To: Motor development
Subject: Kick-off, 850 W AC servo motor, 400 V

Our machine-tool and packaging customers need a servo motor for feed axes and indexing tables. It drives through a clamp coupling or a small gearbox, so there is oil at the output shaft. We plan 20,000 a year.

**Performance**
- 850 W: 5.39 N m continuous at 1,500 rpm, 13.8 N m peak, 3,000 rpm at most.
- Our existing 400 V three-phase amplifier drives it, with 3.5 A continuous and 8.5 A peak. It guards the winding with its own overload model and has no input for a temperature sensor.
- Position feedback of 1,048,576 counts a turn, on 5 V and one RS-485 pair.
- Rotor inertia at least 11 kg cm². Loads reflect up to 110 kg cm², and we tune for ten to one.
- 490 N across the shaft at its tip and 98 N along it, for 20,000 hours at 1,500 rpm.
- No holding brake.

**Interfaces**
- Flange 130 mm square, pilot 110 h7 and 6 mm high, four M8 bolts on a 145 mm circle.
- Plain shaft 19 h6, without a key, standing 58 mm out, the last 40 mm usable.
- Existing cables: power plug of MS size 18-10, encoder plug of the ten-pin CM10 type. Both leave on the same side.

**Room and mass**
- At most 155 mm behind the mounting face.
- Only the power connector may stand outside the 130 mm square, up to 125 mm from the shaft's axis with its transport cap on.
- At most 6.5 kg.

**Environment and service**
- 40 °C air, insulation class F, storage down to -20 °C.
- IP67 with both plugs mated, apart from the shaft opening, which must keep oil out.
- The feedback unit must come off and go back without opening the motor itself, and without a new phase adjustment.

Processes and suppliers are open.

## Design

**What the brief loads**

5.39 N m at 157 rad/s is 846 W, rated as 850. The harder cases are 13.8 N m from 8.5 A, and 490 N at a shaft tip 58 mm in front of the flange. The size limits that bite are 155 mm of length and the 130 mm square.

**1. A short, wide rotor**

Torque goes with diameter squared times length, inertia with the fourth power of diameter. I choose magnets 82 mm across on a core 36 mm long.
- A 60 mm rotor would need 67 mm of core. That makes the motor about 168 mm long and roughly halves the inertia, so it fails twice.
- Inertia: core 0.97 kg x (37.1² + 16²)/2 mm² = 7.9 kg cm²; magnets 0.22 kg x 39² mm² = 3.3; shaft and end rings about 1.2. Together 12.4.

Ten NdFeB magnets are glued on flats between nibs. At 3,000 rpm each pulls outward with 0.022 kg x 0.039 m x 314² = 85 N, so a 0.3 mm glass band goes round them. The clear air gap is 0.6 mm.

**2. Twelve teeth, one coil on each**

A distributed winding would take roughly 20 mm at each end of the core. Single-tooth coils take 9 and 10 mm; the difference would bring 137 mm of length to about 158.

The coils must also be dense. A one-piece stator, wound by needle through its slot openings, fills about 0.4 of the slot with copper. So the teeth are separate from the yoke: wound bobbins slide on from outside, and the yoke is pushed over dovetails.
- 74 turns of 0.67 mm wire fill 74 x 0.353 / 39.9 = 0.65 of the room.
- Four coils in series have about 2.5 ohm hot: 3 x 3.5² x 2.5 = 92 W. At a fill of 0.4 it would be about 150 W.
- Twelve loose teeth would each need placing. Bridges 0.6 mm thick at the bore keep each layer in one piece.
- The yoke is 5.8 mm thick between teeth. It carries 0.52 of a tooth's flux: 0.52 x 1.62 T x 10 / 5.77 = 1.46 T.

Torque constant, with an estimated 0.94 T in the gap: 3/√2 x 5 pole pairs x 296 turns x 0.933 x (2/π x 0.94 x 0.0264 x 0.036) = 1.67 N m/A.

**3. Holding a hot steel stator in aluminium**

The frame must carry heat away, and aluminium outgrows steel by 0.00117 mm a kelvin on 119 mm. A slip fit would open by another 0.1 mm at 110 °C and lose its contact. I shrink the frame on, 0.18 mm tight.
- Hoop stress in the 2 mm wall: 71,000 x 0.18 / 119 = 107 MPa, against a proof stress of 160 for A380.
- Grip: 3.6 MPa x 0.1 x 2π x 59.5² x 36 = 290 N m cold, and about 120 N m at 110 °C.
- The fit swells the frame's rear mouth. The rear bracket's register, 120 mm across, is therefore bored last, true to the stator's bore.
- A 3 mm dowel in the yoke's only notch sets the stator's angle.

**4. Bearings and shaft**

The bearing centres are 70.5 mm apart, and the load is 70.5 mm ahead of the front one. The front bearing carries 980 N, the rear one 490 N.
- The seal runs on a 28 mm step, so the front bearing is a 6006. With a rating of 13.3 kN: (13.3 / 0.98)³ = 2,500 million turns, or 27,800 h. The 98 N along the shaft and the washer's 120 N are 0.22 of its load, too little to shorten that in a C3 bearing.
- It locates the shaft. Its seat is 0.02 mm tight and loses that after about 37 K of warming, so a screwed retainer clamps the outer ring.
- The rear 6204 floats against a wave washer, since housing and shaft grow apart by about 0.06 mm. An O-ring in its seat stops the ring creeping.
- The 19 mm end of the C45 shaft runs 41.5 mm to its shoulder. At 40 mm, a hub on the whole usable length would need a chamfer over the R1.5 fillet at the root. The shaft sees 490 x 41.5 N mm there: 30 MPa in bending. Doubled for the notch, that is 60 of the 250 or so that C45 stands in fatigue.

**5. Feedback on its own bearings**

One count at the disc's 15.5 mm track is 0.00009 mm. A disc on the motor shaft would follow that shaft's bearing play: 0.01 mm there is about 100 counts. So the glass disc has its own spindle in two preloaded 688 bearings.
- 512 lines, each divided 2,048 times, give 1,048,576 counts.
- An Oldham coupling takes up the offset. Spring leaves on its dogs remove backlash.
- Its slots are 5 mm wide on one side and 4 on the other, and the three mounts stand at 0, 110 and 250 degrees. A phased unit goes back one way only.

**6. Keeping water and oil out, and leading the wires in**

- O-rings of 1.5 mm cord, squeezed 23%, lie on three spigots, under the connector block and under both receptacles.
- A 28 x 47 x 5 oil seal with a dust lip closes the shaft opening. Its main lip points outward, since the oil is there; the other way round, only the dust lip would face it. At 3,000 rpm its lip runs at 4.4 m/s.
- Three phase leads run through a grommet and a clip to a latched plug on the ring board. Their slack lets the bracket stand 45 mm off while the plug goes in. Earth has its own screw.
- Five thin leads join the encoder receptacle to a latched plug on the encoder board.

**How the pieces are made**

- Front shield, frame, rear bracket, encoder cover, connector block, encoder housing: A380 die castings with draft and 0.5 mm of stock on machined faces. The frame needs four slides for its grooved sides.
- Rotor, teeth and yoke sheets: 0.5 mm M400-50A, nested in one progressive die.
- Bobbins and coupling disc: moulded PPS-GF40, for the heat of the coils and for stiff leaves.
- Shaft: turned and ground C45. Coupling hub, encoder shaft and spacers: turned 303 stainless.
- Bearing retainer: stamped DC01, zinc-plated. Balance rings: stamped aluminium, then bored.
- Bought: magnets, wire, bearings, seals, receptacles, screws, and the disc, read head and emitter as a matched set.

**How it goes together**

1. Bond the stacks, slide on the wound bobbins, push the yoke over, solder the ring board, varnish.
2. Heat the frame to 170 °C, drop in the stator, let it cool, bore the rear register.
3. Build and balance the rotor.
4. Seat the front bearing and its retainer in the shield, press in the rotor, fit the circlip.
5. Guide the frame over the rotor and screw it to the shield.
6. Wire the bracket on the bench, plug it in, screw it on. Press in the oil seal, main lip outward.
7. Fit the encoder and plug in the cover's lead. Lock the rotor with direct current, store the angle, close the cover.

For service, four screws free the cover, one latch the lead and three screws the encoder.

**Check against the brief**

- 20,000 a year: not shown. Castings and stampings suit it, but the time to wind and fit 240,000 coils must be worked out.
- 5.39 and 13.8 N m: to be tested. 3.5 x 1.67 - 0.4 of losses = 5.4, and 8.5 x 1.67 - 0.4 = 13.8. There is no real margin. The field must be worked out for hot magnets and saturation; a shortfall needs a longer core.
- 3,000 rpm on 400 V: to be tested. Back-EMF is 1.67 x 314 / √3 = 303 V; peak torque needs an estimated 360 V.
- Counts and RS-485 link: wired, but the encoder board's divider and line driver must still be specified. Supply: met, 5 V on pins 4 and 9.
- Inertia: met, 12.4 kg cm² of at least 11, and 110 / 12.4 = 8.9 to one.
- Shaft load for 20,000 h: bearings met, 27,800 h at the front. Grease and seal life to be tested.
- No brake: met.
- Flange, pilot, bolts, shaft diameter and reach, and both plugs: met. Usable 40 mm: met, 41.5 mm to the shoulder less 1.5 for its fillet.
- Length: met, 137 mm of 155. Square: met, 130 mm. Capped connector: met, 109 mm of 125 from the axis.
- Mass: met, 5.5 kg of 6.5.
- Class F in 40 °C air: to be tested. The coils reach an estimated 150 °C of the 155 allowed. The ring board on them is FR4, usually good for 130, and must become a class F laminate.
- Storage at -20 °C: to be tested. The plain wall sees 135 MPa, but the ribs' roots, about a quarter higher, just pass the proof stress. They stretch by 1.25 x (0.18 + 40 x 0.00117) / 119 = 0.24%, and A380 breaks at about 3%, so they yield a little the first time and do not crack. The fit stays at 0.18 mm, since a looser one would cool the coils worse; its grip must be tested after a spell in the cold.
- IP67: to be tested. Oil at the shaft: to be tested, with the seal's main lip toward the oil.
- Feedback unit off and back on: met. The screws' 0.4 mm of play shifts it by 0.8 degrees at most, 4 electrical, which costs 0.2% of torque. A new unit would need its own phasing.

Weak spots still open: the seal's track is ground but not hardened, and must be induction-hardened to about 55 HRC; neither bearing seat has a steel liner, and wear in the life test would call for one; the winding relies on neat layers, to be proved on trial coils, and on the amplifier's overload model; and the encoder board runs at an estimated 90 °C, with its plug rated to 105, so its chips and emitter need ratings above 90 too.

design.py (build123d, millimetres) builds the pieces and their assembly, and ends with product, the parts list, where each made piece names the folder of its shop programs. Its other words: bodies: what moves as one, the first standing still; joins: how the copies of a body hold; joints: a tree, each at 0 in the pose drawn; flexible: thin and springy; cables: drawn only; order: each copy with the way it comes from, and how far; show: about six seconds of the product at work; stands: false if it is held, hung or bolted down; mounted: what a wall, door or bench holds; in_place: wound, tied or threaded where it sits; carries: the load of its use; yearly: how many are made in a year; spec: the ratings, loads, sizes and flows of such a product; drives: what moves each axis; tools: tool points with their payload. Part 1 of 2:

FILE: design.py
"""AC servo motor: 850 W, 400 V, 130 mm frame, 20-bit encoder, oil seal, no brake.

Motor coordinates: z runs along the shaft from the flange face to the rear, y points up.
"""
import math
from functools import cache

from build123d import *


# ---- Standard faces
FLANGE, FLANGE_R, FLANGE_T = 130, 22, 12
PILOT_D, PILOT_H, PILOT_UNDER = 110, 6, 0.02  # made to the middle of h7
BOLT_PCD, BOLT_HOLE = 145, 9  # for M8
SHAFT_D, SHAFT_OUT, SHAFT_USE, SHAFT_FILLET, STEP_D, SHAFT_UNDER = 19, 58, 40, 1.5, 28, 0.006  # keyless, ground to the middle of h6
CENTRE_D, CENTRE_CONE, CENTRE_DEPTH = 2.5, 5.3, 5  # centre hole DIN 332-A 2.5
AXIS_HEIGHT = FLANGE / 2

# ---- Shop sizes
STOCK = 0.5  # on cast faces that are machined
LEAD = 0.6  # lead-in chamfers
EDGE_BREAK = 0.4  # on cut edges that a hand meets
SPIGOT_H, SPIGOT_PLAY = 4.5, 0.04
CORD, GROOVE_W, GROOVE_DEPTH, GROOVE_FROM = 1.5, 2, 1.15, 1.2  # O-rings, squeezed 23%
PITCH = {2: 0.4, 2.5: 0.45, 3: 0.5, 4: 0.7, 5: 0.8, 6: 1}
CLEAR = {2: 2.2, 2.5: 2.9, 3: 3.4, 4: 4.5, 5: 5.5, 6: 6.6}
DRILL_POINT = 140

# ---- Bearings (bore, outside, width) and shaft seal
FRONT_BEARING, FRONT_BEARING_Z = (30, 55, 13), 6  # 6006, locating
REAR_BEARING, REAR_BEARING_Z = (20, 47, 14), 76  # 6204, floating
ENCODER_BEARING, ENCODER_BEARING_Z, ENCODER_SPAN = (8, 16, 5), 108, 9  # two 688, sprung apart
BEARING_FIT, MINIATURE_FIT = 0.01, 0.002  # journals k5 and j5
FRONT_SEAT_FIT, REAR_SEAT_PLAY = 0.02, 0.02  # seats N7 and H7
CREEP_DEPTH = 1.25  # an O-ring in the rear seat, squeezed 17%, keeps the floating ring from creeping
SEAL_D, SEAL_W, SEAL_Z, SEAL_FIT = 47, 5, -3, 0.25  # form AS of DIN 3760
CLIP_GROOVE_D, CLIP_GROOVE_W, CLIP_T = 28.6, 1.6, 1.5  # DIN 471, 30
WAVE_GAP, WAVE_T = 2, 0.6
BEARING_END = FRONT_BEARING_Z + FRONT_BEARING[2]
HUB_END = BEARING_END - 0.15  # the outer ring stands proud, so that the retainer clamps it
WAVE_Z = REAR_BEARING_Z + REAR_BEARING[2]

# ---- Front shield
HUB_R, HUB_FACE, RIM_R, WEB_Z, WEB_T = 33, -4.5, 50, -0.5, 3.5
FACE_RIBS, FACE_RIB_W, FACE_RIB_Z = (30, 150, 270), 12.5, -3.8
SHIELD_SCREW, NOTCH_W, NOTCH_DEPTH = (59, 34), 13, 8.5
FLANGE_POCKET = [(62, 24, 1.2), (62, -43.3, 1.2), (43.3, -43.3, 7), (43.3, -53, 1.2), (35, -48, 1.2),
                 (46.5, -37.6, 40), (58.5, -14.6, 40), (58.6, 12, 40), (54, 24, 1.2)]
CORNER_CORE, CORNER_CORE_R = (59.6, 45.3), 2
SHOULDER_D = 43  # between seal and bearing
FRONT_HUB_R, SHIELD_WALL_R, INNER_RIB_T, SHIELD_RIBS = 30.5, 53.6, 3.2, 6
RETAINER_R, RETAINER_T, RETAINER_D, RETAINER_BORE, RETAINER_THREAD = 36, 1.9, 83, 47, 9.2

# ---- Frame
FRAME_END, BARREL_R, END_WALL = 68, 61.5, 3
RIB_IN, RIB_OUT_FRONT, RIB_OUT_REAR = 24.5, 41, 38.5
GROOVES, RIB_GROOVE_W, GROOVE_START = (30, 35.4), 3, 19
GROOVE_DEPTHS, SHALLOW_GROOVE, RIB_ROOT = (9.5, 12), 1.5, 44
FRAME_BORE, FRONT_BORE = 119, 114  # the stator yoke's outside, and the shield's register
REAR_BORE = 120  # the bracket's register, bored once the stator has swelled the frame
SHIELD_THREAD, BRACKET_THREAD, FRONT_CORE, REAR_CORE = 14, 14.3, (52.7, 33.8), (53, 35)
PIN_D, PIN_L, PIN_FIT, PIN_Z, PIN_BOSS_H = 3, 6, 0.02, 55, 64  # a dowel through the underside clocks the stator

# ---- Rear bracket
BRACKET_END, BRACKET_SCREW, LUG_R, LUG_T = 101, (59, 32.5), 6, 12
FIN_START, FIN_ROOT_R, FIN_PITCH, FIN_T, FINS = 88, 57.5, 6, 2.4, 13  # fins a side
FIN_CHAMFER = STOCK + 0.3  # cast round the rear face, so that facing leaves a broken edge
BRACKET_WALL_R, BRACKET_WALL_T, BRACKET_RIB_H = 55, 3.5, 6.5
LUG_CORE, LUG_CORE_DEPTH = (53, 33.2), 9
REAR_HUB_Z, REAR_HUB_R, REAR_HOLE_R, WELL_R = REAR_BEARING_Z - 1, 27.2, 18, 23
COVER_BORE, COVER_SCREW_R, COVER_THREAD = 74, 46, 8.2
MOUNT_PILOT, MOUNT_R, MOUNT_THREAD = 66, 29.5, 8
MOUNT_ANGLES = (0, 110, 250)  # uneven, so that the encoder goes on one way only
EARTH_AT, EARTH_Z, EARTH_THREAD = (-36, 10), 83, 8.4
LEAD_CLIP_ANGLE, LEAD_CLIP_R, LEAD_CLIP_Z, LEAD_CLIP_THREAD = 62, 37.5, 86, 7.6
LEAD_CLIP_REACH, LEAD_CLIP_LOOP, LEAD_CLIP_T = 9, 3, 0.9
PAD_H, PAD_W, POWER_Z = 61.8, 32, 83

# ---- Connector block, power receptacle (MS3102 size 18-10) and cap
BLOCK_W, BLOCK_H = 35, 19
BLOCK_FLOOR, BLOCK_BORE, BLOCK_SCREWS, LEAD_HOLE, BLOCK_THREAD = 3, 29.8, 14, 12, 7.6
BLOCK_RING, POWER_RING, SIGNAL_RING, RING_ROOM = 25, 30, 14, 3.2  # bores of the face seals, and what a recess adds
POWER_HOLES, POWER_FLANGE_T, POWER_D, POWER_H = 27, 3.2, 28.6, 19.2
CONTACT_PITCH, CONTACT_CUP = 8, 10
CAP_D, CAP_SHOULDER, CAP_H, CAP_PIP = 31.4, 20.5, 23.3, 1.9
CAP_BORE = 27.7  # tight on the smallest 1-1/8-18 UNEF-2A thread, 28.3
POWER_H0 = PAD_H + BLOCK_H
LABEL_L, LABEL_W, LABEL_Z, LABEL_T = 28, 21.5, 32, 0.2
STICKER_L, STICKER_W, STICKER_R, STICKER_H = 26, 11, 4.5, 10.5

# ---- Stator: 12 teeth, one coil each
TEETH, SHEET, SHEETS = 12, 0.5, 72
STACK = SHEET * SHEETS  # built to this height within 0.25, by a sheet more or less
STACK_ROOM = 1  # between the stack and the bracket's spigot
STACK_Z = FRAME_END - SPIGOT_H - STACK_ROOM - STACK  # on the frame's shoulder
STATOR_BORE, BRIDGE = 84, 0.6
STATOR_FIT = 0.18  # the frame is shrunk on at 170 C, and is still 0.07 tight at 110 C
TOOTH_W, SHOE_X, YOKE_X = 10, 43.5, 52
DOVETAIL_NECK, DOVETAIL_W, DOVETAIL_H, YOKE_PLAY = 5.2, 6.4, 2, 0.05
ENTRY_SHEETS, ENTRY_RELIEF = 2, 0.4  # the yoke's first sheets lead it over the teeth, and over the frame's dowel
BOBBIN_T, CHEEK_T, BOBBIN_FRONT, BOBBIN_REAR = 0.9, 0.95, 9, 10
BOBBIN_PLAY, BOBBIN_END_PLAY = 0.1, 0.4  # a side
BOBBIN_R = 0.4  # inside corners: about half the wall, and the wire's own radius
BOBBIN_SHIFT = BOBBIN_END_PLAY - BOBBIN_R / 2  # its corners just clear the front sheet, and the stack's tolerance lies at the rear
WIRE_D, TURNS, COIL_END = 0.67, 74, (49, 5.5)
LINER_T, LINER_L, LINER_FLAPS = 0.18, STACK + 16, (7.5, 5.6)  # its inner and outer flap end so far from the tooth's middle
RING_BOARD_R, RING_BOARD_BORE, BOARD_T, COIL_HOLE = 53.5, 58, 1.6, 1
RING_BOARD_Z = STACK_Z + STACK + BOBBIN_REAR
RING_BOARD_TOP = RING_BOARD_Z + BOARD_T
PHASE_R, PHASE_PITCH, PHASE_HOLE, PHASE_PLUG_H = 40, 7.92, 1.65, 15.5  # the winding's socket and plug
COIL_END_ANGLE = math.degrees(math.atan2(COIL_END[1], COIL_END[0]))  # the socket stands in line with the first tooth's coil end

# ---- Rotor: 10 poles
POLES, ROTOR_SEAT, ROTOR_FIT, FLAT_X, NIB_H = 10, 32, 0.04, 36.5, 1.1
KEY_W, KEY_X, KEY_PLAY = 5, 14, 0.15  # each sheet has a tab that lies in the shaft's keyway
MAGNET_W, MAGNET_L, MAGNET_R, GLUE, BAND_T = 20, 35.6, 41.1, 0.05, 0.3  # the air gap is 0.6
RING_D, RING_T, RING_BORE = 81, 2.66, 31.96  # still tight when hot
COLLAR_D, NECK_D, TAIL_D, TAIL_FIT, TAIL_END = 36, 26, 10, 0.025, 95.5
COLLAR_END, SEAT_END = STACK_Z - RING_T, STACK_Z + STACK + RING_T + 1
TAIL_Z = WAVE_Z + 0.5

# ---- Encoder, its Oldham coupling and its cover
COUPLING_D, COUPLING_T, COUPLING_PLAY, COUPLING_Z = 18, 2.4, 0.3, 99
SLOT_WIDTHS = {1: 5, -1: 4}  # on each side of the axis; unequal, so that the coupling goes together one way only
SLOT_DEPTH, SLOT_LAND, SLOT_RELIEF = 4.5, 1.7, 0.3  # one flank is relieved down to a land, on which a leaf's tip bears
DOG_IN, DOG_OUT, LEAF_T, LEAF_SLIT, LEAF_SUNK, LEAF_FIT = 5.4, 8.5, 0.8, 1, 1.2, 0.1
HEAD_Z, HEAD_T, HEAD_BORE = COUPLING_Z + COUPLING_T + 2 * COUPLING_PLAY, 5.5, 8
SPACER_Z, SPINDLE_TOP = ENCODER_BEARING_Z + ENCODER_BEARING[2], ENCODER_BEARING_Z + ENCODER_SPAN + ENCODER_BEARING[2]
PRELOAD_GAP, PRELOAD_T, LIP_T = 1, 0.2, 1
INNER_SPACER = (8.1, 10.2, ENCODER_SPAN - ENCODER_BEARING[2])  # bore, outside, length
OUTER_SPACER = (13.5, 15.8, INNER_SPACER[2] - PRELOAD_GAP)
PLATE_Z, PLATE_T, PLATE_R, POST_R = 116, 3, 26, 21.5
PLATE_TOP = PLATE_Z + PLATE_T
DISC_Z, DISC_D, DISC_BORE, DISC_T, TRACK_R = SPINDLE_TOP + 1.6, 36, 10, 1, 15.5
READ_GAP, READ_HEAD_W, READ_HEAD_H = 0.3, 4, 0.9  # the disc's chrome side faces the read head
DETECTOR_T, DETECTOR_R, DETECTOR_ANGLES = 1, 24, (0, -36)
DETECTOR_TOP = DISC_Z - READ_GAP - READ_HEAD_H
DETECTOR_Z = DETECTOR_TOP - DETECTOR_T
CLEAR_OF_DISC = 21.3  # the radius on which the detector's screws and pin header stand
ENCODER_SHAFT_END = DISC_Z + DISC_T + 1.4
MAIN_BOARD_Z, MAIN_BOARD_R, POST_THREAD = DISC_Z + DISC_T + 2.5, 24.5, 5
MAIN_BOARD_TOP = MAIN_BOARD_Z + BOARD_T
HOLDER_W, HOLDER_X, HOLDER_T, EMITTER_D = 8, 12, 3, 4.7
HEADER_ANGLE, HEADER_PINS, HEADER_PITCH = 33, 9, 1.27
SOCKET_ANGLE, SOCKET_R, EMITTER_PADS = 240, 21, (7.5, 1.6)
SOCKET_WAYS, SOCKET_PITCH, PLUG_END = 5, 1.25, 4.5  # JST GH
MOTOR_END, COVER_R, COVER_T, EAR_T = 137, 39.7, 2.5, 5
SIGNAL_Z, SIGNAL_PAD_H, SIGNAL_PAD_W, SIGNAL_THREAD = 125, 44, 24, 6.2
SIGNAL_W, SIGNAL_HOLES, SIGNAL_BORE, SIGNAL_FLANGE_T = 21, 15, 13, 2.5  # CM10-R10P


# ---- Patterns and sketches
def turned_by(point, angle):
    """A point of the x-y plane, turned about the axis."""
    c, s = math.cos(math.radians(angle)), math.sin(math.radians(angle))
    return point[0] * c - point[1] * s, point[0] * s + point[1] * c


def around(point, count, start=0):
    return [turned_by(point, start + 360 * k / count) for k in range(count)]


def square(pitch):
    return around((pitch / 2, pitch / 2), 4)


def repeated(corners, count):
    """The corners of one tooth or pole, repeated all round."""
    return [(*turned_by(c, 360 * k / count), *c[2:]) for k in range(count) for c in corners]


def mirrored(corners):
    """Corners given above the x axis, with their images below it."""
    return [(c[0], -c[1], *c[2:]) for c in reversed(corners)] + list(corners)


def outline(corners, plane=Plane.XY):
    """A face through corners (u, v); a third number is that corner's radius."""
    if sum(a[0] * b[1] - a[1] * b[0] for a, b in zip(corners, [*corners[1:], corners[0]])) < 0:
        corners = corners[::-1]
    with BuildSketch(plane) as sketch:
        Polygon(*[c[:2] for c in corners], align=None)
        for radius in {c[2] for c in corners if len(c) > 2}:
            spots = [c[:2] for c in corners if c[2:] == (radius,)]
            fillet([v for v in sketch.vertices() if any(math.dist((v.X, v.Y), s) < 1e-4 for s in spots)], radius)
    return sketch.sketch


def section(corners):
    """A half section through corners (r, z), to revolve."""
    return outline(corners, Plane.XZ)


def outside(profile):
    """The half section of all that a lathe takes off outside a profile."""
    return section([*profile, (FLANGE, profile[-1][1]), (FLANGE, profile[0][1])])


def inside(profile):
    """The half section of all that lies inside a profile."""
    return section([*profile, (0, profile[-1][1]), (0, profile[0][1])])


def ring(r0, r1, z0, z1):
    return section([(r0, z0), (r1, z0), (r1, z1), (r0, z1)])


def spigot(bore, root, way):
    """The profile of a spigot for that bore, from its tip to its root; way is where it points."""
    r, tip = (bore - SPIGOT_PLAY) / 2, root + way * SPIGOT_H
    return [(r - LEAD, tip), (r, tip - way * LEAD), (r, root)]


def groove(bore, root, way):
    """An O-ring groove in that spigot: radius of its floor, and both sides."""
    return bore / 2 - GROOVE_DEPTH, *sorted(root + way * z for z in (GROOVE_FROM, GROOVE_FROM + GROOVE_W))


def seat(d, mouth, floor, lead=LEAD):
    """The profile of a bore with a lead-in."""
    return [(d / 2 + 0.6 * lead, mouth), (d / 2, mouth + math.copysign(lead, floor - mouth)), (d / 2, floor)]


def chamfered(r, z, size):
    """The corners of a chamfer between an outside diameter and its rear face."""
    return [(r, z - size), (r - size, z)]


def drill_depth(size, thread):
    return thread + 2 * PITCH[size]


def tapped(size, thread):
    """A blind tapped hole that runs from the origin toward -z, to subtract."""
    r, depth = (size - PITCH[size]) / 2, drill_depth(size, thread)
    tip = depth + r / math.tan(math.radians(DRILL_POINT / 2))
    with BuildPart() as hole:
        revolve(section([(0, 1), (size / 2, 1), (size / 2, -thread), (r, -thread), (r, -depth), (0, -tip)]), Axis.Z)
    return hole.part


def facing_rear(z):
    return Plane.XY.offset(z)


def facing_up(height, z):
    return Plane((0, height, z), x_dir=(1, 0, 0), z_dir=(0, 1, 0))


def facing_down(depth, z):
    return Plane((0, -depth, z), x_dir=(1, 0, 0), z_dir=(0, -1, 0))


def from_front(points, z):
    return [Location((x, y, z), (180, 0, 0)) for x, y in points]


UP = (Align.CENTER, Align.CENTER, Align.MIN)
BOLTS = around((BOLT_PCD / 2, 0), 4, 45)
SHIELD_SCREWS = around(SHIELD_SCREW, 4)
BRACKET_SCREWS = around(BRACKET_SCREW, 4)
FRONT_CORES, REAR_CORES = around(FRONT_CORE, 4), around(REAR_CORE, 4)
CORNER_CORES, LUG_CORES = around(CORNER_CORE, 4), around(LUG_CORE, 4)
RETAINER_SCREWS = around((RETAINER_R, 0), 3)
COVER_SCREWS = around((COVER_SCREW_R, 0), 4, 45)
MOUNTS = [turned_by((MOUNT_R, 0), angle) for angle in MOUNT_ANGLES]
LEAD_CLIP_AT = turned_by((LEAD_CLIP_R, 0), LEAD_CLIP_ANGLE)
POSTS = around((POST_R, 0), 3, 60)
DETECTOR_SCREWS = [turned_by((CLEAR_OF_DISC, 0), angle) for angle in DETECTOR_ANGLES]
HEADER = [turned_by((CLEAR_OF_DISC, HEADER_PITCH * (k - (HEADER_PINS - 1) / 2)), HEADER_ANGLE) for k in range(HEADER_PINS)]
PHASE_PINS = [turned_by((PHASE_R, way * PHASE_PITCH), COIL_END_ANGLE) for way in (1, 0, -1)]  # U, V and W
COIL_ENDS = repeated(mirrored([COIL_END]), TEETH)


# ---- Front shield: die-cast and painted, then turned from both sides
PILOT_R = (PILOT_D - PILOT_UNDER) / 2
SHIELD_PILOT = [(PILOT_R - LEAD, -PILOT_H), (PILOT_R, LEAD - PILOT_H), (PILOT_R, 0)]
SHIELD_SPIGOT, SHIELD_GROOVE = spigot(FRONT_BORE, FLANGE_T, 1), groove(FRONT_BORE, FLANGE_T, 1)
SEAL_SEAT = seat(SEAL_D, HUB_FACE, SEAL_Z + SEAL_W, 1)
FRONT_SEAT = [*seat(FRONT_BEARING[1] - FRONT_SEAT_FIT, HUB_END, FRONT_BEARING_Z),
              (SHOULDER_D / 2, FRONT_BEARING_Z), (SHOULDER_D / 2, SEAL_Z + SEAL_W - 1)]


@cache
def cast_front_shield():
    back, web, root, tip, top = FLANGE_T + STOCK, WEB_Z + WEB_T, WEB_Z + 2, FLANGE_T + SPIGOT_H, HUB_END + STOCK
    seal, bearing, shoulder, pilot, bore = SEAL_D / 2, FRONT_BEARING[1] / 2, SHOULDER_D / 2, PILOT_D / 2, FRONT_BORE / 2
    seal_floor, bearing_floor, half = SEAL_Z + SEAL_W - STOCK, FRONT_BEARING_Z + STOCK, FACE_RIB_W / 2
    with BuildPart() as part:
        with BuildSketch(facing_rear(back)):
            RectangleRounded(FLANGE, FLANGE, FLANGE_R)
        extrude(amount=-back - STOCK, taper=1)
        chamfer(part.edges().group_by(Axis.Z)[0], 2 * STOCK)
        Cylinder(bore - 1, 3 * back, mode=Mode.SUBTRACT)
        # hub, web and pilot in front; spigot, web and bearing hub behind; both seats
        revolve(section([
            (seal - 0.4, HUB_FACE), (HUB_R - 0.3, HUB_FACE, 0.8), (HUB_R + 0.5, WEB_Z, 2), (RIM_R - 1, WEB_Z, 3), (RIM_R, -PILOT_H, 0.8),
            (pilot + 0.3, -PILOT_H), (pilot + STOCK, -STOCK), (bore + 1, -STOCK), (bore + 1, back), (bore + STOCK, back), (bore + 0.3, tip),
            (SHIELD_WALL_R, tip), (SHIELD_WALL_R - 0.7, web, 2), (FRONT_HUB_R + 0.5, root + 0.5, 1), (FRONT_HUB_R, top),
            (bearing - 0.3, top), (bearing - 0.9, bearing_floor, 0.6), (shoulder - 0.8, bearing_floor),
            (shoulder - 0.4, seal_floor), (seal - 0.8, seal_floor, 0.6)]), Axis.Z)
        # three broad ribs on the face, blended into the web
        rib = [(half - 0.4, FACE_RIB_Z, 1), (half + 0.5, WEB_Z + 0.1, 1.5), (half + 3, WEB_Z + 0.2), (half + 3, root)]
        rib += [(-c[0], *c[1:]) for c in reversed(rib)]
        for angle in FACE_RIBS:
            extrude(outline(rib, Plane.YZ.rotated((0, 0, angle)).offset(HUB_R - 3)), RIM_R - HUB_R + 4.5)
        # ribs inside, and the retainer's bosses, each on a neck from the hub
        with BuildSketch(facing_rear(root)):
            with PolarLocations((FRONT_HUB_R + SHIELD_WALL_R) / 2, SHIELD_RIBS):
                Rectangle(SHIELD_WALL_R - FRONT_HUB_R + 2, INNER_RIB_T)
        extrude(amount=FLANGE_T - STOCK - root, taper=3)
        with BuildSketch(facing_rear(root)):
            with PolarLocations(RETAINER_R, len(RETAINER_SCREWS)):
                Rectangle(RETAINER_R - FRONT_HUB_R + 2, INNER_RIB_T + 0.4, align=(Align.MAX, Align.CENTER))
        extrude(amount=top - root, taper=1.5)
        with Locations(facing_rear(root)), Locations(RETAINER_SCREWS):
            Cone(4.5, 4, top - root, align=UP)
        # the flange is cored out from behind, round its bosses
        with BuildSketch(facing_rear(back)):
            with PolarLocations(0, 4):
                add(outline(FLANGE_POCKET))
        extrude(amount=web - back, taper=3, mode=Mode.SUBTRACT)
        with Locations(from_front(CORNER_CORES, back)):
            Cone(CORNER_CORE_R, CORNER_CORE_R - 0.5, back - web, align=UP, mode=Mode.SUBTRACT)
        # edge notches for the screw heads, and cored mounting holes
        with BuildSketch(facing_rear(NOTCH_DEPTH)):
            with PolarLocations(0, 4), Locations((SHIELD_SCREW[0] + 6, SHIELD_SCREW[1])):
                SlotCenterToCenter(12, NOTCH_W - 0.8)
        extrude(amount=-NOTCH_DEPTH - 1, taper=-3, mode=Mode.SUBTRACT)
        with Locations(facing_rear(-STOCK)), Locations(BOLTS):
            Cone(BOLT_HOLE / 2 - 0.3, BOLT_HOLE / 2 - 0.9, back + STOCK, align=UP, mode=Mode.SUBTRACT)
        # the mouths of both are cast with a chamfer, so that facing leaves a broken edge
        with BuildSketch(facing_rear(EDGE_BREAK)):
            with PolarLocations(0, 4), Locations((SHIELD_SCREW[0] + 6, SHIELD_SCREW[1])):
                SlotCenterToCenter(12, NOTCH_W)
        extrude(amount=-EDGE_BREAK - 2 * STOCK, taper=-45, mode=Mode.SUBTRACT)
        with Locations(facing_rear(-STOCK)), Locations(BOLTS):
            Cone(BOLT_HOLE / 2 + EDGE_BREAK + STOCK, 0, BOLT_HOLE / 2 + EDGE_BREAK + STOCK, align=UP, mode=Mode.SUBTRACT)
    return part.part


def make_front_shield():
    with BuildPart() as part:
        add(cast_front_shield())
        for cut in (outside(SHIELD_PILOT), outside(SHIELD_SPIGOT), inside(SEAL_SEAT), inside(FRONT_SEAT),
                    ring(SHIELD_GROOVE[0], FLANGE, *SHIELD_GROOVE[1:]), ring(0, FLANGE, HUB_END, HUB_END + 1)):
            revolve(cut, Axis.Z, mode=Mode.SUBTRACT)
        joint_face = part.faces().filter_by(Plane.XY).filter_by_position(Axis.Z, FLANGE_T - 0.1, FLANGE_T + 0.1)[0]
        chamfer(joint_face.outer_wire().edges(), EDGE_BREAK)
        with Locations(facing_rear(FLANGE_T)), Locations(BOLTS):
            CounterSinkHole(BOLT_HOLE / 2, BOLT_HOLE / 2 + EDGE_BREAK, FLANGE_T, 90)
        with Locations(from_front(CORNER_CORES, FLANGE_T)):
            Cone(CORNER_CORE_R + EDGE_BREAK, 0, CORNER_CORE_R + EDGE_BREAK, align=UP, mode=Mode.SUBTRACT)
        with Locations(SHIELD_SCREWS):
            Hole(CLEAR[6] / 2)
        with Locations(facing_rear(HUB_END)), Locations(RETAINER_SCREWS):
            add(tapped(4, RETAINER_THREAD), mode=Mode.SUBTRACT)
    return part.part


# ---- Frame: die-cast between four slides, then bored
FRAME_SEAT = seat(FRAME_BORE, FRAME_END, STACK_Z, 1) + [(FRONT_BORE / 2, STACK_Z), (FRONT_BORE / 2, FLANGE_T - 0.1)]
FRAME_MOUTH = seat(FRONT_BORE, FLANGE_T, FLANGE_T + 2, 1)
FRAME_REGISTER = seat(REAR_BORE, FRAME_END, FRAME_END - SPIGOT_H - STACK_ROOM / 2, 1)


@cache
def cast_frame():
    front, back, side, root = FLANGE_T - STOCK, FRAME_END + STOCK, FLANGE / 2, RIB_ROOT
    lean = (side - root) * math.tan(math.radians(2))
    with BuildPart() as flank:  # one of the four sides: two ribs, and the end wall between them
        for z, w in ((front, RIB_OUT_FRONT), (back, RIB_OUT_REAR)):
            add(outline([(root, -w - lean), (side, -w), (side, w), (root, w + lean)], facing_rear(z)))
        loft(ruled=True)
        fillet(flank.edges().filter_by(lambda e: e.center().X > side - 0.1 and abs(e.center().Y) > RIB_IN), 0.8)
        with BuildSketch(Plane.YZ.offset(side)):
            with Locations((0, FRAME_END - END_WALL)):
                RectangleRounded(2 * RIB_IN, FRAME_END, 4, align=(Align.CENTER, Align.MAX))
        extrude(amount=root - side - 1, taper=3, mode=Mode.SUBTRACT)
        # two grooves a rib; in the rib with the screws they are deep between the threads, to thin the casting
        for offset, deep in zip(GROOVES, GROOVE_DEPTHS):
            for y, start, end, depth, w in ((-offset, GROOVE_START, FRAME_END - END_WALL, deep, RIB_GROOVE_W),
                                            (offset, GROOVE_START, FRAME_END - 6, SHALLOW_GROOVE, RIB_GROOVE_W + 0.3),
                                            (offset, FLANGE_T + SHIELD_THREAD + 3.5, FRAME_END - BRACKET_THREAD - 4, deep, RIB_GROOVE_W)):
                with BuildSketch(Plane.YZ.offset(side)):
                    with Locations((y, (start + end) / 2)):
                        RectangleRounded(w, end - start, 1.2)
                extrude(amount=-depth, taper=2.5, mode=Mode.SUBTRACT)
    with BuildPart() as part:
        with PolarLocations(0, 4):
            add(flank.part)
        # the top has no end wall, since the connector block reaches over it
        with BuildSketch(facing_up(side, FRAME_END)):
            Rectangle(2 * RIB_IN, 8 * END_WALL)
        extrude(amount=root - side - 1, taper=3, mode=Mode.SUBTRACT)
        with Locations(facing_rear(front)):
            Cylinder(BARREL_R, back - front, rotation=(0, 0, 45), align=UP)
        # blends where the ribs and end walls meet the barrel
        middles = {edge: edge @ 0.5 for edge in part.edges()}
        fillet([edge for edge, p in middles.items() if abs(math.hypot(p.X, p.Y) - BARREL_R) < 0.01 and front + 1 < p.Z < back - 1
                and min(abs(p.X), abs(p.Y)) < RIB_OUT_FRONT + lean], 1)
        with Locations(facing_down(PIN_BOSS_H, PIN_Z)):  # the dowel's boss
            Cone(4, 3.5, 5, align=(Align.CENTER, Align.CENTER, Align.MAX))
        revolve(inside([(FRONT_BORE / 2 - 0.3, front), (FRONT_BORE / 2 - 0.7, STACK_Z + STOCK),
                        (FRAME_BORE / 2 - 1.1, STACK_Z + STOCK, 0.8), (FRAME_BORE / 2 - 0.3, back)]), Axis.Z, mode=Mode.SUBTRACT)
        # cored leads for the threads, and a pin beside each that thins the rib
        with Locations(facing_rear(front)), Locations(SHIELD_SCREWS + FRONT_CORES):
            Cone(2.2, 1.6, SHIELD_THREAD + 1, align=UP, mode=Mode.SUBTRACT)
        with Locations(from_front(BRACKET_SCREWS + REAR_CORES, back)):
            Cone(1.85, 1.35, BRACKET_THREAD + 1, align=UP, mode=Mode.SUBTRACT)
    return part.part


def make_frame():
    with BuildPart() as part:
        add(cast_frame())
        for cut in (inside(FRAME_SEAT), inside(FRAME_MOUTH), inside(FRAME_REGISTER),
                    ring(0, FLANGE, FLANGE_T - 1, FLANGE_T), ring(0, FLANGE, FRAME_END, FRAME_END + 1)):
            revolve(cut, Axis.Z, mode=Mode.SUBTRACT)
        with Locations(from_front(SHIELD_SCREWS, FLANGE_T)):
            add(tapped(6, SHIELD_THREAD), mode=Mode.SUBTRACT)
        with Locations(facing_rear(FRAME_END)), Locations(BRACKET_SCREWS):
            add(tapped(5, BRACKET_THREAD), mode=Mode.SUBTRACT)
        with Locations(facing_down(PIN_BOSS_H, PIN_Z)):
            CounterSinkHole((PIN_D - PIN_FIT) / 2, (PIN_D + LEAD) / 2, PIN_L, 90)
    return part.part


# ---- Rear bracket: die-cast with its fins, turned from both sides, milled on top
BRACKET_SPIGOT, BRACKET_GROOVE = spigot(REAR_BORE, FRAME_END, -1), groove(REAR_BORE, FRAME_END, -1)
COVER_SPIGOT, COVER_GROOVE = spigot(COVER_BORE, BRACKET_END, 1), groove(COVER_BORE, BRACKET_END, 1)
REAR_SEAT = seat(REAR_BEARING[1] + REAR_SEAT_PLAY, REAR_HUB_Z, WAVE_Z + WAVE_GAP)
CREEP_Z = REAR_BEARING_Z + REAR_BEARING[2] / 2
CREEP_GROOVE = (REAR_BEARING[1] / 2 + CREEP_DEPTH, CREEP_Z - GROOVE_W / 2, CREEP_Z + GROOVE_W / 2)
MOUNT_SEAT = seat(MOUNT_PILOT, BRACKET_END + SPIGOT_H, BRACKET_END)


@cache
def cast_rear_bracket():
    front, back, wall = FRAME_END - STOCK, BRACKET_END + STOCK, BRACKET_END - BRACKET_WALL_T
    nose, tail, floor = FRAME_END - SPIGOT_H, BRACKET_END + SPIGOT_H, WAVE_Z + WAVE_GAP
    with BuildPart() as fins:
        with BuildSketch(facing_rear(FIN_START - 1)):
            for angle in range(0, 360, 90):
                offsets = [FIN_PITCH * (k - FINS // 2) for k in range(FINS)]
                clear_of_pad = [(FLANGE / 2, y) for y in offsets if angle != 90 or abs(y) > (PAD_W + FIN_PITCH) / 2]
                with Locations(Rot(0, 0, angle)), Locations(clear_of_pad):
                    Rectangle(24, FIN_T + 0.3, align=(Align.MAX, Align.CENTER))
            with PolarLocations(BARREL_R - 2, 4, 45):
                Rectangle(8, 2 * FIN_T)
        extrude(amount=back - FIN_START + 1, taper=1.5)
        chamfer(fins.edges().group_by(Axis.Z)[-1], FIN_CHAMFER)
        revolve(inside([(BARREL_R - 0.4, FIN_START - 1), *chamfered(BARREL_R - 0.8, back, FIN_CHAMFER)]), Axis.Z, mode=Mode.INTERSECT)
    with BuildPart() as part:
        revolve(inside([
            (REAR_BORE / 2 + 0.3, nose), (REAR_BORE / 2 + STOCK, front), (BARREL_R + 0.2, front), (BARREL_R - 0.3, FIN_START - 0.8),
            (FIN_ROOT_R + 0.3, FIN_START + 0.8, 1), *chamfered(FIN_ROOT_R - 0.1, back, FIN_CHAMFER), (COVER_BORE / 2 + STOCK, back, 0.6),
            (COVER_BORE / 2 + 0.3, tail)]), Axis.Z)
        add(fins.part)
        with BuildSketch(facing_rear(front)):
            with PolarLocations(0, 4):
                SlotCenterPoint((BRACKET_SCREW[0] - 4, BRACKET_SCREW[1] - 1), BRACKET_SCREW, 2 * LUG_R)
        extrude(amount=LUG_T + STOCK, taper=1.5)
        with Locations(facing_rear(front)), Locations(BRACKET_SCREWS):
            Cone(CLEAR[5] / 2 - 0.55, CLEAR[5] / 2 - 0.2, LUG_T + STOCK, align=UP, mode=Mode.SUBTRACT)
        with Locations(facing_rear(front)), Locations(LUG_CORES):  # a pin thins each lug's root
            Cone(1.7, 1.3, LUG_CORE_DEPTH, align=UP, mode=Mode.SUBTRACT)
        with BuildSketch(facing_rear(front)):  # the connector block's pad
            with Locations((0, PAD_H + 0.9)):
                Rectangle(PAD_W + 1.2, 14, align=(Align.CENTER, Align.MAX))
        extrude(amount=back - front, taper=1)
        # the room for the coil ends, the bearing hub and the coupling's well
        revolve(section([
            (BRACKET_WALL_R, nose), (BRACKET_WALL_R - 1.1, wall, 2), (REAR_HUB_R + 0.8, wall, 2), (REAR_HUB_R, REAR_HUB_Z),
            (REAR_BEARING[1] / 2 - 0.3, REAR_HUB_Z), (REAR_BEARING[1] / 2 - 0.9, floor - STOCK, 0.6), (REAR_HOLE_R - 0.2, floor - STOCK),
            (REAR_HOLE_R, floor + 3), (WELL_R - 0.2, floor + 3, 1.5), (WELL_R + 0.2, back), (MOUNT_PILOT / 2 - STOCK, back, 0.6),
            (MOUNT_PILOT / 2 - 0.3, tail), (0, tail), (0, nose)]), Axis.Z, mode=Mode.SUBTRACT)
        # ribs and screw bosses inside
        with BuildSketch(facing_rear(wall + 0.5)):
            with PolarLocations((REAR_HUB_R + BRACKET_WALL_R) / 2, 4, 45):
                Rectangle(BRACKET_WALL_R - REAR_HUB_R + 1.2, INNER_RIB_T)
        extrude(amount=-BRACKET_RIB_H - 0.5, taper=3)
        with Locations(from_front(COVER_SCREWS, wall + 0.5)):
            Cone(4.6, 4.1, 9, align=UP)
        with Locations(from_front(MOUNTS, wall + 0.5)):
            Cone(3.8, 3.3, 8.5, align=UP)
        with Locations(from_front([EARTH_AT], wall + 0.5)):
            Cone(4.4, 3.8, wall + 0.5 - EARTH_Z + STOCK, align=UP)
        with Locations(from_front([LEAD_CLIP_AT], wall + 0.5)):
            Cone(4.3, 3.8, wall + 0.5 - LEAD_CLIP_Z, align=UP)
    return part.part


def make_rear_bracket():
    with BuildPart() as part:
        add(cast_rear_bracket())
        for cut in (outside(BRACKET_SPIGOT), outside(COVER_SPIGOT), inside(REAR_SEAT), inside(MOUNT_SEAT), ring(0, *CREEP_GROOVE),
                    ring(BRACKET_GROOVE[0], FLANGE, *BRACKET_GROOVE[1:]), ring(COVER_GROOVE[0], FLANGE, *COVER_GROOVE[1:])):
            revolve(cut, Axis.Z, mode=Mode.SUBTRACT)
        with Locations(facing_rear(FRAME_END + LUG_T)), Locations(BRACKET_SCREWS):
            Hole(CLEAR[5] / 2, LUG_T)
        with Locations(facing_rear(BRACKET_END)):
            with Locations(COVER_SCREWS):
                add(tapped(4, COVER_THREAD), mode=Mode.SUBTRACT)
            with Locations(MOUNTS):
                add(tapped(3, MOUNT_THREAD), mode=Mode.SUBTRACT)
        with Locations(from_front([EARTH_AT], EARTH_Z)):
            Cylinder(5, 1, align=UP, mode=Mode.SUBTRACT)
            add(tapped(4, EARTH_THREAD), mode=Mode.SUBTRACT)
        with Locations(from_front([LEAD_CLIP_AT], LEAD_CLIP_Z)):
            add(tapped(4, LEAD_CLIP_THREAD), mode=Mode.SUBTRACT)
        with Locations(facing_up(PAD_H, POWER_Z)):
            Box(PAD_W + 2, 2 * PAD_W, 2, align=UP, mode=Mode.SUBTRACT)
            Hole(LEAD_HOLE / 2, 12)
            with Locations(square(BLOCK_SCREWS)):
                Hole(3 / 2, 12)
    return part.part


# ---- Connector block, z up from its foot
@cache
def cast_connector_block():
    with BuildPart() as part:
        with BuildSketch(Plane.XY.offset(-STOCK)):
            RectangleRounded(BLOCK_W + 0.6, BLOCK_W + 0.6, 2)
        extrude(amount=BLOCK_H + 2 * STOCK, taper=1)
        revolve(inside([(BLOCK_BORE / 2 - 0.5, BLOCK_FLOOR, 0.6), (BLOCK_BORE / 2, BLOCK_H + STOCK)]), Axis.Z, mode=Mode.SUBTRACT)
        revolve(inside([(LEAD_HOLE / 2, -STOCK), (LEAD_HOLE / 2 + 0.3, BLOCK_FLOOR)]), Axis.Z, mode=Mode.SUBTRACT)
    return part.part


def make_connector_block():
    with BuildPart() as part:
        add(cast_connector_block())
        Box(2 * BLOCK_W, 2 * BLOCK_W, BLOCK_H, align=UP, mode=Mode.INTERSECT)
        with Locations(square(BLOCK_SCREWS)):
            Hole(CLEAR[3] / 2)
        with Locations(Plane.XY.offset(BLOCK_H)), Locations(square(POWER_HOLES)):
            add(tapped(3, BLOCK_THREAD), mode=Mode.SUBTRACT)
        # room for an O-ring below and above, so that the screws clamp metal on metal
        revolve(ring((BLOCK_RING + CORD - GROOVE_W) / 2, (BLOCK_RING + CORD + GROOVE_W) / 2, 0, GROOVE_DEPTH), Axis.Z, mode=Mode.SUBTRACT)
        with Locations(Plane.XY.offset(BLOCK_H)):
            Hole((POWER_RING + RING_ROOM) / 2, GROOVE_DEPTH)
    return part.part


def make_cap():
    """Soft and domed; behind its lead-in it grips the receptacle's thread all along."""
    with BuildPart() as part:
        revolve(section([(POWER_D / 2 + 0.2, 0), (CAP_D / 2 + 0.1, 0), (CAP_D / 2 - 0.15, CAP_SHOULDER, 4), (2.4, CAP_H, 1.5),
                         (0.9, CAP_H + CAP_PIP), (0, CAP_H + CAP_PIP), (0, CAP_H - 1.2),
                         (CAP_BORE / 2 - 0.1, POWER_H, 0.8), (CAP_BORE / 2 + 0.1, 1.5)]), Axis.Z)
    return part.part


LABEL_ARC = math.degrees(LABEL_W / BARREL_R)


def make_label():
    with BuildPart() as part:
        revolve(ring(BARREL_R, BARREL_R + LABEL_T, 0, LABEL_L), Axis.Z, LABEL_ARC)
    return part.part


def make_sticker():
    with BuildPart() as part:
        with BuildSketch():
            RectangleRounded(STICKER_W, STICKER_L, STICKER_R)
        extrude(amount=LABEL_T)
    return part.part


# ---- Encoder cover
COVER_SEAT = seat(COVER_BORE, BRACKET_END, BRACKET_END + SPIGOT_H + 1, 1)


@cache
def cast_encoder_cover():
    mouth = BRACKET_END - STOCK
    with BuildPart() as part:
        revolve(inside([(COVER_R, mouth), (COVER_R - 1, MOTOR_END, 3)]), Axis.Z)
        with BuildSketch(facing_rear(mouth)):
            with PolarLocations(COVER_SCREW_R - 4, 4, 45):
                SlotCenterToCenter(8, 11)
        extrude(amount=EAR_T + STOCK, taper=2)
        with BuildSketch(facing_rear(mouth)):
            with Locations((0, SIGNAL_PAD_H + 0.9)):
                Rectangle(SIGNAL_PAD_W + 1.2, 14, align=(Align.CENTER, Align.MAX))
        extrude(amount=MOTOR_END - mouth, taper=1)
        revolve(inside([(COVER_BORE / 2 - 0.3, mouth), (COVER_BORE / 2 - 1.3, MOTOR_END - COVER_T, 1.5)]), Axis.Z, mode=Mode.SUBTRACT)
    return part.part


def make_encoder_cover():
    with BuildPart() as part:
        add(cast_encoder_cover())
        for cut in (inside(COVER_SEAT), ring(0, FLANGE, BRACKET_END - 1, BRACKET_END)):
            revolve(cut, Axis.Z, mode=Mode.SUBTRACT)
        with Locations(facing_rear(BRACKET_END)), Locations(COVER_SCREWS):
            Hole(CLEAR[4] / 2, EAR_T)
        with Locations(facing_up(SIGNAL_PAD_H, SIGNAL_Z)):
            Box(2 * SIGNAL_PAD_W, 3 * SIGNAL_PAD_W, 2, align=UP, mode=Mode.SUBTRACT)
            CounterBoreHole(SIGNAL_BORE / 2, (SIGNAL_RING + RING_ROOM) / 2, GROOVE_DEPTH, 12)
            with Locations(square(SIGNAL_HOLES)):
                add(tapped(2.5, SIGNAL_THREAD), mode=Mode.SUBTRACT)
    return part.part


# ---- Shaft and rotor
def shaft_front():
    """From the tip to the collar's far side. The fillet at the shoulder lies behind the usable length."""
    r, step, journal = (SHAFT_D - SHAFT_UNDER) / 2, STEP_D / 2, (FRONT_BEARING[0] + BEARING_FIT) / 2
    shoulder, clip = SHAFT_USE + SHAFT_FILLET - SHAFT_OUT, FRONT_BEARING_Z - CLIP_GROOVE_W
    return [(r - 1, -SHAFT_OUT), (r, 1 - SHAFT_OUT), (r, shoulder, SHAFT_FILLET), (r + 2.6, shoulder + 0.3, 1), (step, shoulder + 4, 3),
            (step, clip - 2.2), (journal, clip - 1.5), (journal, BEARING_END),
            (COLLAR_D / 2 - 0.5, BEARING_END), (COLLAR_D / 2, BEARING_END + 0.5), (COLLAR_D / 2, COLLAR_END)]


def shaft_rear():
    """From the tail to the collar"""
    tail, journal, neck, core = (TAIL_D + TAIL_FIT) / 2, (REAR_BEARING[0] + BEARING_FIT) / 2, NECK_D / 2, (ROTOR_SEAT + ROTOR_FIT) / 2
    return [(tail - 0.5, TAIL_END), (tail, TAIL_END - 0.8), (tail, TAIL_Z),
            (journal - 0.4, TAIL_Z), (journal, TAIL_Z - 0.7), (journal, REAR_BEARING_Z),
            (neck - 0.5, REAR_BEARING_Z), (neck, REAR_BEARING_Z - 0.5), (neck, SEAT_END),
            (core - 0.5, SEAT_END), (core, SEAT_END - 1), (core, COLLAR_END), (COLLAR_D / 2, COLLAR_END)]


CLIP_GROOVE = (CLIP_GROOVE_D / 2, FRONT_BEARING_Z - CLIP_GROOVE_W, FRONT_BEARING_Z)
KEYWAY_X = KEY_X - 2 * KEY_PLAY


def centre_hole(end, way):
    cone = (CENTRE_CONE - CENTRE_D) / 2 / math.tan(math.radians(30))
    point = CENTRE_D / 2 / math.tan(math.radians(DRILL_POINT / 2))
    return section([(0, end), (CENTRE_CONE / 2, end), (CENTRE_D / 2, end + way * cone),
                    (CENTRE_D / 2, end + way * CENTRE_DEPTH), (0, end + way * (CENTRE_DEPTH + point))])


def make_shaft():
    with BuildPart() as part:
        revolve(inside(shaft_front() + shaft_rear()[-2::-1]), Axis.Z)
        for cut in (ring(CLIP_GROOVE[0], COLLAR_D, *CLIP_GROOVE[1:]), centre_hole(-SHAFT_OUT, 1), centre_hole(TAIL_END, -1)):
            revolve(cut, Axis.Z, mode=Mode.SUBTRACT)
        with BuildSketch(Plane.YZ.offset(KEYWAY_X)):  # the keyway, open to the rear
            SlotCenterPoint((0, (STACK_Z + SEAT_END) / 2), (0, STACK_Z), KEY_W)
        extrude(amount=KEY_W, mode=Mode.SUBTRACT)
    return part.part


TAB_HALF = (KEY_W - KEY_PLAY) / 2
# A flat for each magnet, and a nib between each two
ROTOR_OUTLINE = repeated(mirrored([(FLAT_X, MAGNET_W / 2 + 0.2, 0.3), (FLAT_X + NIB_H, MAGNET_W / 2 + 0.2, 0.3)]), POLES)

def make_rotor_sheet():
    with BuildPart() as part:
        extrude(outline(ROTOR_OUTLINE), SHEET)
        Hole(ROTOR_SEAT / 2)
        extrude(outline(mirrored([(ROTOR_SEAT / 2 + 1, TAB_HALF), (KEY_X, TAB_HALF, 0.3)])), SHEET)
    return part.part


def make_magnet():
    with BuildPart() as part:
        with BuildSketch():
            Circle(MAGNET_R)
            with Locations((FLAT_X + GLUE, 0)):
                Rectangle(MAGNET_R, MAGNET_W, align=(Align.MIN, Align.CENTER), mode=Mode.INTERSECT)
        extrude(amount=MAGNET_L)
    return part.part


def make_magnet_band():
    with BuildPart() as part:
        revolve(ring(MAGNET_R, MAGNET_R + BAND_T, 0, STACK), Axis.Z)
    return part.part


RING_SEAT = seat(RING_BORE, 0, RING_T, 0.4)


def make_balance_ring():
    # each rotor is balanced by drilling these; the holes are left out
    with BuildPart() as part:
        Cylinder(RING_D / 2, RING_T, align=UP)
        revolve(inside(RING_SEAT), Axis.Z, mode=Mode.SUBTRACT)
    return part.part


def make_bearing_retainer():
    with BuildPart() as part:
        Cylinder(RETAINER_D / 2, RETAINER_T, align=UP)
        Hole(RETAINER_BORE / 2)
        with Locations(RETAINER_SCREWS):
            Hole(CLEAR[4] / 2)
    return part.part


# ---- Stator
def dovetail(play):
    return [(YOKE_X + DOVETAIL_H + play, DOVETAIL_W / 2 + play, 0.3), (YOKE_X + play, DOVETAIL_NECK / 2 + play, 0.3)]


# In place of twelve loose segments, the teeth of a layer hang together by thin bridges at the bore
TOOTH = mirrored([*dovetail(0), (YOKE_X, TOOTH_W / 2, 0.3), (SHOE_X, TOOTH_W / 2, 0.3)])
TEETH_OUTLINE = repeated([*TOOTH, turned_by((STATOR_BORE / 2 + BRIDGE, 0), 180 / TEETH)], TEETH)


def yoke_window(relief):
    """A flat with a dovetail slot for each tooth."""
    play = YOKE_PLAY + relief
    return repeated(mirrored(dovetail(play)) + [(YOKE_X + play, (YOKE_X + play) * math.tan(math.pi / TEETH), 2)], TEETH)


def yoke_notch(relief):
    """The one notch in the rim, for the frame's dowel."""
    half, floor = PIN_D / 2 + 0.1 + relief, PIN_L + 0.3 - PIN_BOSS_H
    return [(-half, -PIN_BOSS_H), (-half, floor, 0.3), (half, floor, 0.3), (half, -PIN_BOSS_H)]


def make_teeth_sheet():
    with BuildPart() as part:
        extrude(outline(TEETH_OUTLINE), SHEET)
        Hole(STATOR_BORE / 2)
    return part.part


def make_yoke_sheet(relief=0):
    with BuildPart() as part:
        Cylinder((FRAME_BORE + STATOR_FIT) / 2, SHEET, align=UP)
        extrude(outline(yoke_window(relief)), SHEET, mode=Mode.SUBTRACT)
        extrude(outline(yoke_notch(relief)), SHEET, mode=Mode.SUBTRACT)
    return part.part


def make_yoke_entry_sheet():
    return make_yoke_sheet(ENTRY_RELIEF)


BOBBIN_IN, BOBBIN_OUT = SHOE_X + BOBBIN_PLAY, YOKE_X - BOBBIN_PLAY - LINER_T
BARREL_W, BARREL_L = TOOTH_W + 2 * (BOBBIN_PLAY + BOBBIN_T), STACK + 2 * (BOBBIN_END_PLAY + BOBBIN_T)
BARREL_CORNER = BOBBIN_R + BOBBIN_T


def slot_half(x):
    """Half the width that a pole may take at x, with room for its liner."""
    return x * math.tan(math.pi / TEETH) - 0.35


def bobbin_passage():
    with BuildPart() as part:
        with BuildSketch(Plane.YZ.offset(BOBBIN_OUT)):
            RectangleRounded(TOOTH_W + 2 * BOBBIN_PLAY, STACK + 2 * BOBBIN_END_PLAY, BOBBIN_R)
        extrude(amount=BOBBIN_IN - BOBBIN_OUT, taper=-0.55)
    return part.part


def make_bobbin():
    """About the middle of its passage, which points along x. The cheeks' rear ends carry the ring board."""
    front, rear = -STACK / 2 - BOBBIN_FRONT, STACK / 2 + BOBBIN_REAR - BOBBIN_SHIFT
    with BuildPart() as part:
        for x, half in ((BOBBIN_IN, slot_half(BOBBIN_IN)), (BOBBIN_OUT - CHEEK_T, slot_half(BOBBIN_OUT - CHEEK_T))):
            with BuildSketch(Plane.XZ):
                with Locations((x, front)):
                    Rectangle(CHEEK_T, rear - front, align=Align.MIN)
            extrude(amount=half, both=True, taper=0.55)
        barrel = repeated([*mirrored([(BARREL_W / 2, BARREL_L / 2, BARREL_CORNER)]), (0, BARREL_L / 2 + 0.1)], 2)
        extrude(outline(barrel, Plane.YZ.offset(BOBBIN_IN + 0.4)), BOBBIN_OUT - BOBBIN_IN - 0.8)
        # blends where the barrel meets both cheeks
        fillet(part.edges(Select.NEW), BOBBIN_R)
        add(bobbin_passage(), mode=Mode.SUBTRACT)
    return part.part


def winding():
    """The room that the turns fill between the bobbin's cheeks."""
    with BuildPart() as part:
        for x in (BOBBIN_IN + CHEEK_T, BOBBIN_OUT - CHEEK_T):
            build = slot_half(x) - BARREL_W / 2
            with BuildSketch(Plane.YZ.offset(x)):
                RectangleRounded(BARREL_W + 2 * build, BARREL_L + 2 * build, build + BARREL_CORNER)
        loft(ruled=True)
    return part.part


def make_coil():
    # wound on the bobbin from bought wire; its turns are drawn as one body
    with BuildPart() as part:
        add(winding())
        with BuildSketch(Plane.YZ):
            RectangleRounded(BARREL_W, BARREL_L + 0.2, BARREL_CORNER)
        extrude(amount=YOKE_X, mode=Mode.SUBTRACT)
        fillet(part.edges(Select.NEW), BOBBIN_R)
        with Locations(facing_rear(BARREL_L / 2 + 3)), Locations(mirrored([COIL_END])):  # both ends stand up through the ring board
            Cylinder(WIRE_D / 2, (STACK - BARREL_L) / 2 - 3 + BOBBIN_REAR - BOBBIN_SHIFT + BOARD_T + 0.8, align=UP)
    return part.part


def make_slot_liner():
    """Covers one side of a coil and folds behind both cheeks: over 5 of creepage to the iron, and two layers between phases."""
    inner, outer = LINER_FLAPS
    coil_out, lift = BOBBIN_OUT - CHEEK_T, LINER_T / math.cos(math.pi / TEETH)
    edge = slot_half(coil_out)
    with BuildPart() as part:
        extrude(outline([
            (BOBBIN_IN, inner), (BOBBIN_IN, slot_half(BOBBIN_IN)), (coil_out, edge), (BOBBIN_OUT, edge), (BOBBIN_OUT, outer),
            (BOBBIN_OUT + LINER_T, outer), (BOBBIN_OUT + LINER_T, edge + lift), (coil_out, edge + lift),
            (BOBBIN_IN - LINER_T, slot_half(BOBBIN_IN - LINER_T) + lift), (BOBBIN_IN - LINER_T, inner)]), LINER_L / 2, both=True)
    return part.part


def make_ring_board():
    with BuildPart() as part:
        Cylinder(RING_BOARD_R, BOARD_T, align=UP)
        Hole(RING_BOARD_BORE / 2)
        with Locations(COIL_ENDS):
            Hole(COIL_HOLE / 2)
        with Locations(PHASE_PINS):
            Hole(PHASE_HOLE / 2)
    return part.part


# ---- Coupling and encoder
COUPLING_OUTSIDE = [(COUPLING_D / 2 - 0.3, TAIL_Z), (COUPLING_D / 2, TAIL_Z + 0.3), (COUPLING_D / 2, COUPLING_Z)]
COUPLING_SEAT = seat(TAIL_D, TAIL_Z, COUPLING_Z)


def coupling_slots():
    """Both slots of a hub whose face is z = 0, to subtract. They run along x, with the relieved flank toward -y."""
    with BuildPart() as part:
        for way, width in SLOT_WIDTHS.items():
            with Locations((way * COUPLING_D / 2, width / 2)):
                Box(COUPLING_D, width, SLOT_DEPTH, align=(Align.CENTER, Align.MAX, Align.MAX))
                Box(COUPLING_D, width + SLOT_RELIEF, SLOT_DEPTH - SLOT_LAND, align=(Align.CENTER, Align.MAX, Align.MAX))
    return part.part


CROSSED = Location((0, 0, 0), (1, 1, 0), 180)  # turns the motor's half of the coupling into the encoder's


def make_coupling_hub():
    with BuildPart() as part:
        revolve(inside(COUPLING_OUTSIDE), Axis.Z)
        revolve(inside(COUPLING_SEAT), Axis.Z, mode=Mode.SUBTRACT)
        with Locations(facing_rear(COUPLING_Z)):
            add(coupling_slots(), mode=Mode.SUBTRACT)
    return part.part


def make_coupling_disc():
    """About its middle, with two dogs on each face, crossed. The leaf beside each dog presses it on its slot's flank with 5.5 N, so that
    the disc slides freely, and has no backlash up to seven times the torque that the encoder takes."""
    length, height, hanging = DOG_OUT - DOG_IN, SLOT_DEPTH - 0.1, (Align.CENTER, Align.MIN, Align.MAX)
    with BuildPart() as part:
        Cylinder(COUPLING_D / 2, COUPLING_T)
        for side in (Location(), CROSSED):
            for way, width in SLOT_WIDTHS.items():
                with Locations(side * Pos(way * (DOG_IN + DOG_OUT) / 2, -width / 2 - LEAF_FIT, -COUPLING_T / 2)):
                    with Locations((way * LEAF_SLIT, -LEAF_SLIT, LEAF_SUNK)):  # the leaf stands in a pocket, which lengthens it
                        Box(length + 4 * LEAF_SLIT, LEAF_T + 2 * LEAF_SLIT, LEAF_SUNK, align=hanging, mode=Mode.SUBTRACT)
                    with Locations((0, 0, LEAF_SUNK)):
                        Box(length, LEAF_T, LEAF_SUNK + height, align=hanging)
                    with Locations((0, LEAF_T + LEAF_SLIT)):
                        Box(length, width + LEAF_FIT - LEAF_T - LEAF_SLIT, height, align=hanging)
        tips = part.edges().group_by(Axis.Z)
        chamfer(tips[0].filter_by(Axis.X) + tips[-1].filter_by(Axis.Y), 0.3)
    return part.part


def encoder_shaft_profile():
    """From the disc's end to the slotted head."""
    r, head = (ENCODER_BEARING[0] + MINIATURE_FIT) / 2, HEAD_Z + HEAD_T
    return [(r - 0.3, ENCODER_SHAFT_END), (r, ENCODER_SHAFT_END - 0.5), (r, ENCODER_BEARING_Z), (r + 1, ENCODER_BEARING_Z), (r + 1, head),
            (COUPLING_D / 2 - 0.3, head), (COUPLING_D / 2, head - 0.3), (COUPLING_D / 2, HEAD_Z)]


def make_encoder_shaft():
    r, floor = HEAD_BORE / 2, HEAD_Z + SLOT_DEPTH
    with BuildPart() as part:
        revolve(inside(encoder_shaft_profile()), Axis.Z)
        revolve(section([(0, HEAD_Z), (r, HEAD_Z), (r, floor), (0, floor + r / math.tan(math.radians(DRILL_POINT / 2)))]), Axis.Z, mode=Mode.SUBTRACT)
        with Locations(Pos(0, 0, HEAD_Z) * CROSSED):
            add(coupling_slots(), mode=Mode.SUBTRACT)
    return part.part


def spacer(bore, d, length):
    with BuildPart() as part:
        revolve(ring(bore / 2, d / 2, 0, length), Axis.Z)
    return part.part


def make_inner_spacer():
    """Between the inner rings, which the disc hub clamps on the shaft's shoulder."""
    return spacer(*INNER_SPACER)


def make_outer_spacer():
    """Shorter than the inner one by the room for the preload washer, which pushes the outer rings apart."""
    return spacer(*OUTER_SPACER)


DISC_HUB_D, DISC_HUB_BORE, DISC_HUB_FOOT = 13, ENCODER_BEARING[0] - 0.02, SPINDLE_TOP + 0.4


def disc_hub_profile():
    """From the spigot, which leaves the disc room to be centred on its track, to the flange."""
    r = DISC_BORE / 2 - 0.05
    return [(r - 0.3, ENCODER_SHAFT_END), (r, ENCODER_SHAFT_END - 0.3), (r, DISC_Z), (DISC_HUB_D / 2, DISC_Z), (DISC_HUB_D / 2, DISC_HUB_FOOT)]


def disc_hub_foot():
    """From the face that bears on the bearing's inner ring to the flange."""
    return [(DISC_BORE / 2, SPINDLE_TOP), (DISC_BORE / 2, DISC_HUB_FOOT), (DISC_HUB_D / 2, DISC_HUB_FOOT)]


def make_disc_hub():
    with BuildPart() as part:
        revolve(inside(disc_hub_profile() + disc_hub_foot()[-2::-1]), Axis.Z)
        with Locations(facing_rear(DISC_Z)):
            Hole(DISC_HUB_BORE / 2)
    return part.part


MOUNT_OUTSIDE = [*spigot(MOUNT_PILOT, BRACKET_END + SPIGOT_H, -1)[:2], ((MOUNT_PILOT - SPIGOT_PLAY) / 2, PLATE_TOP + 0.3)]
ENCODER_SEAT = seat(ENCODER_BEARING[1] + 0.025, ENCODER_BEARING_Z, SPINDLE_TOP, 0.4) + [(7, SPINDLE_TOP), (7, SPINDLE_TOP + LIP_T + 0.5)]
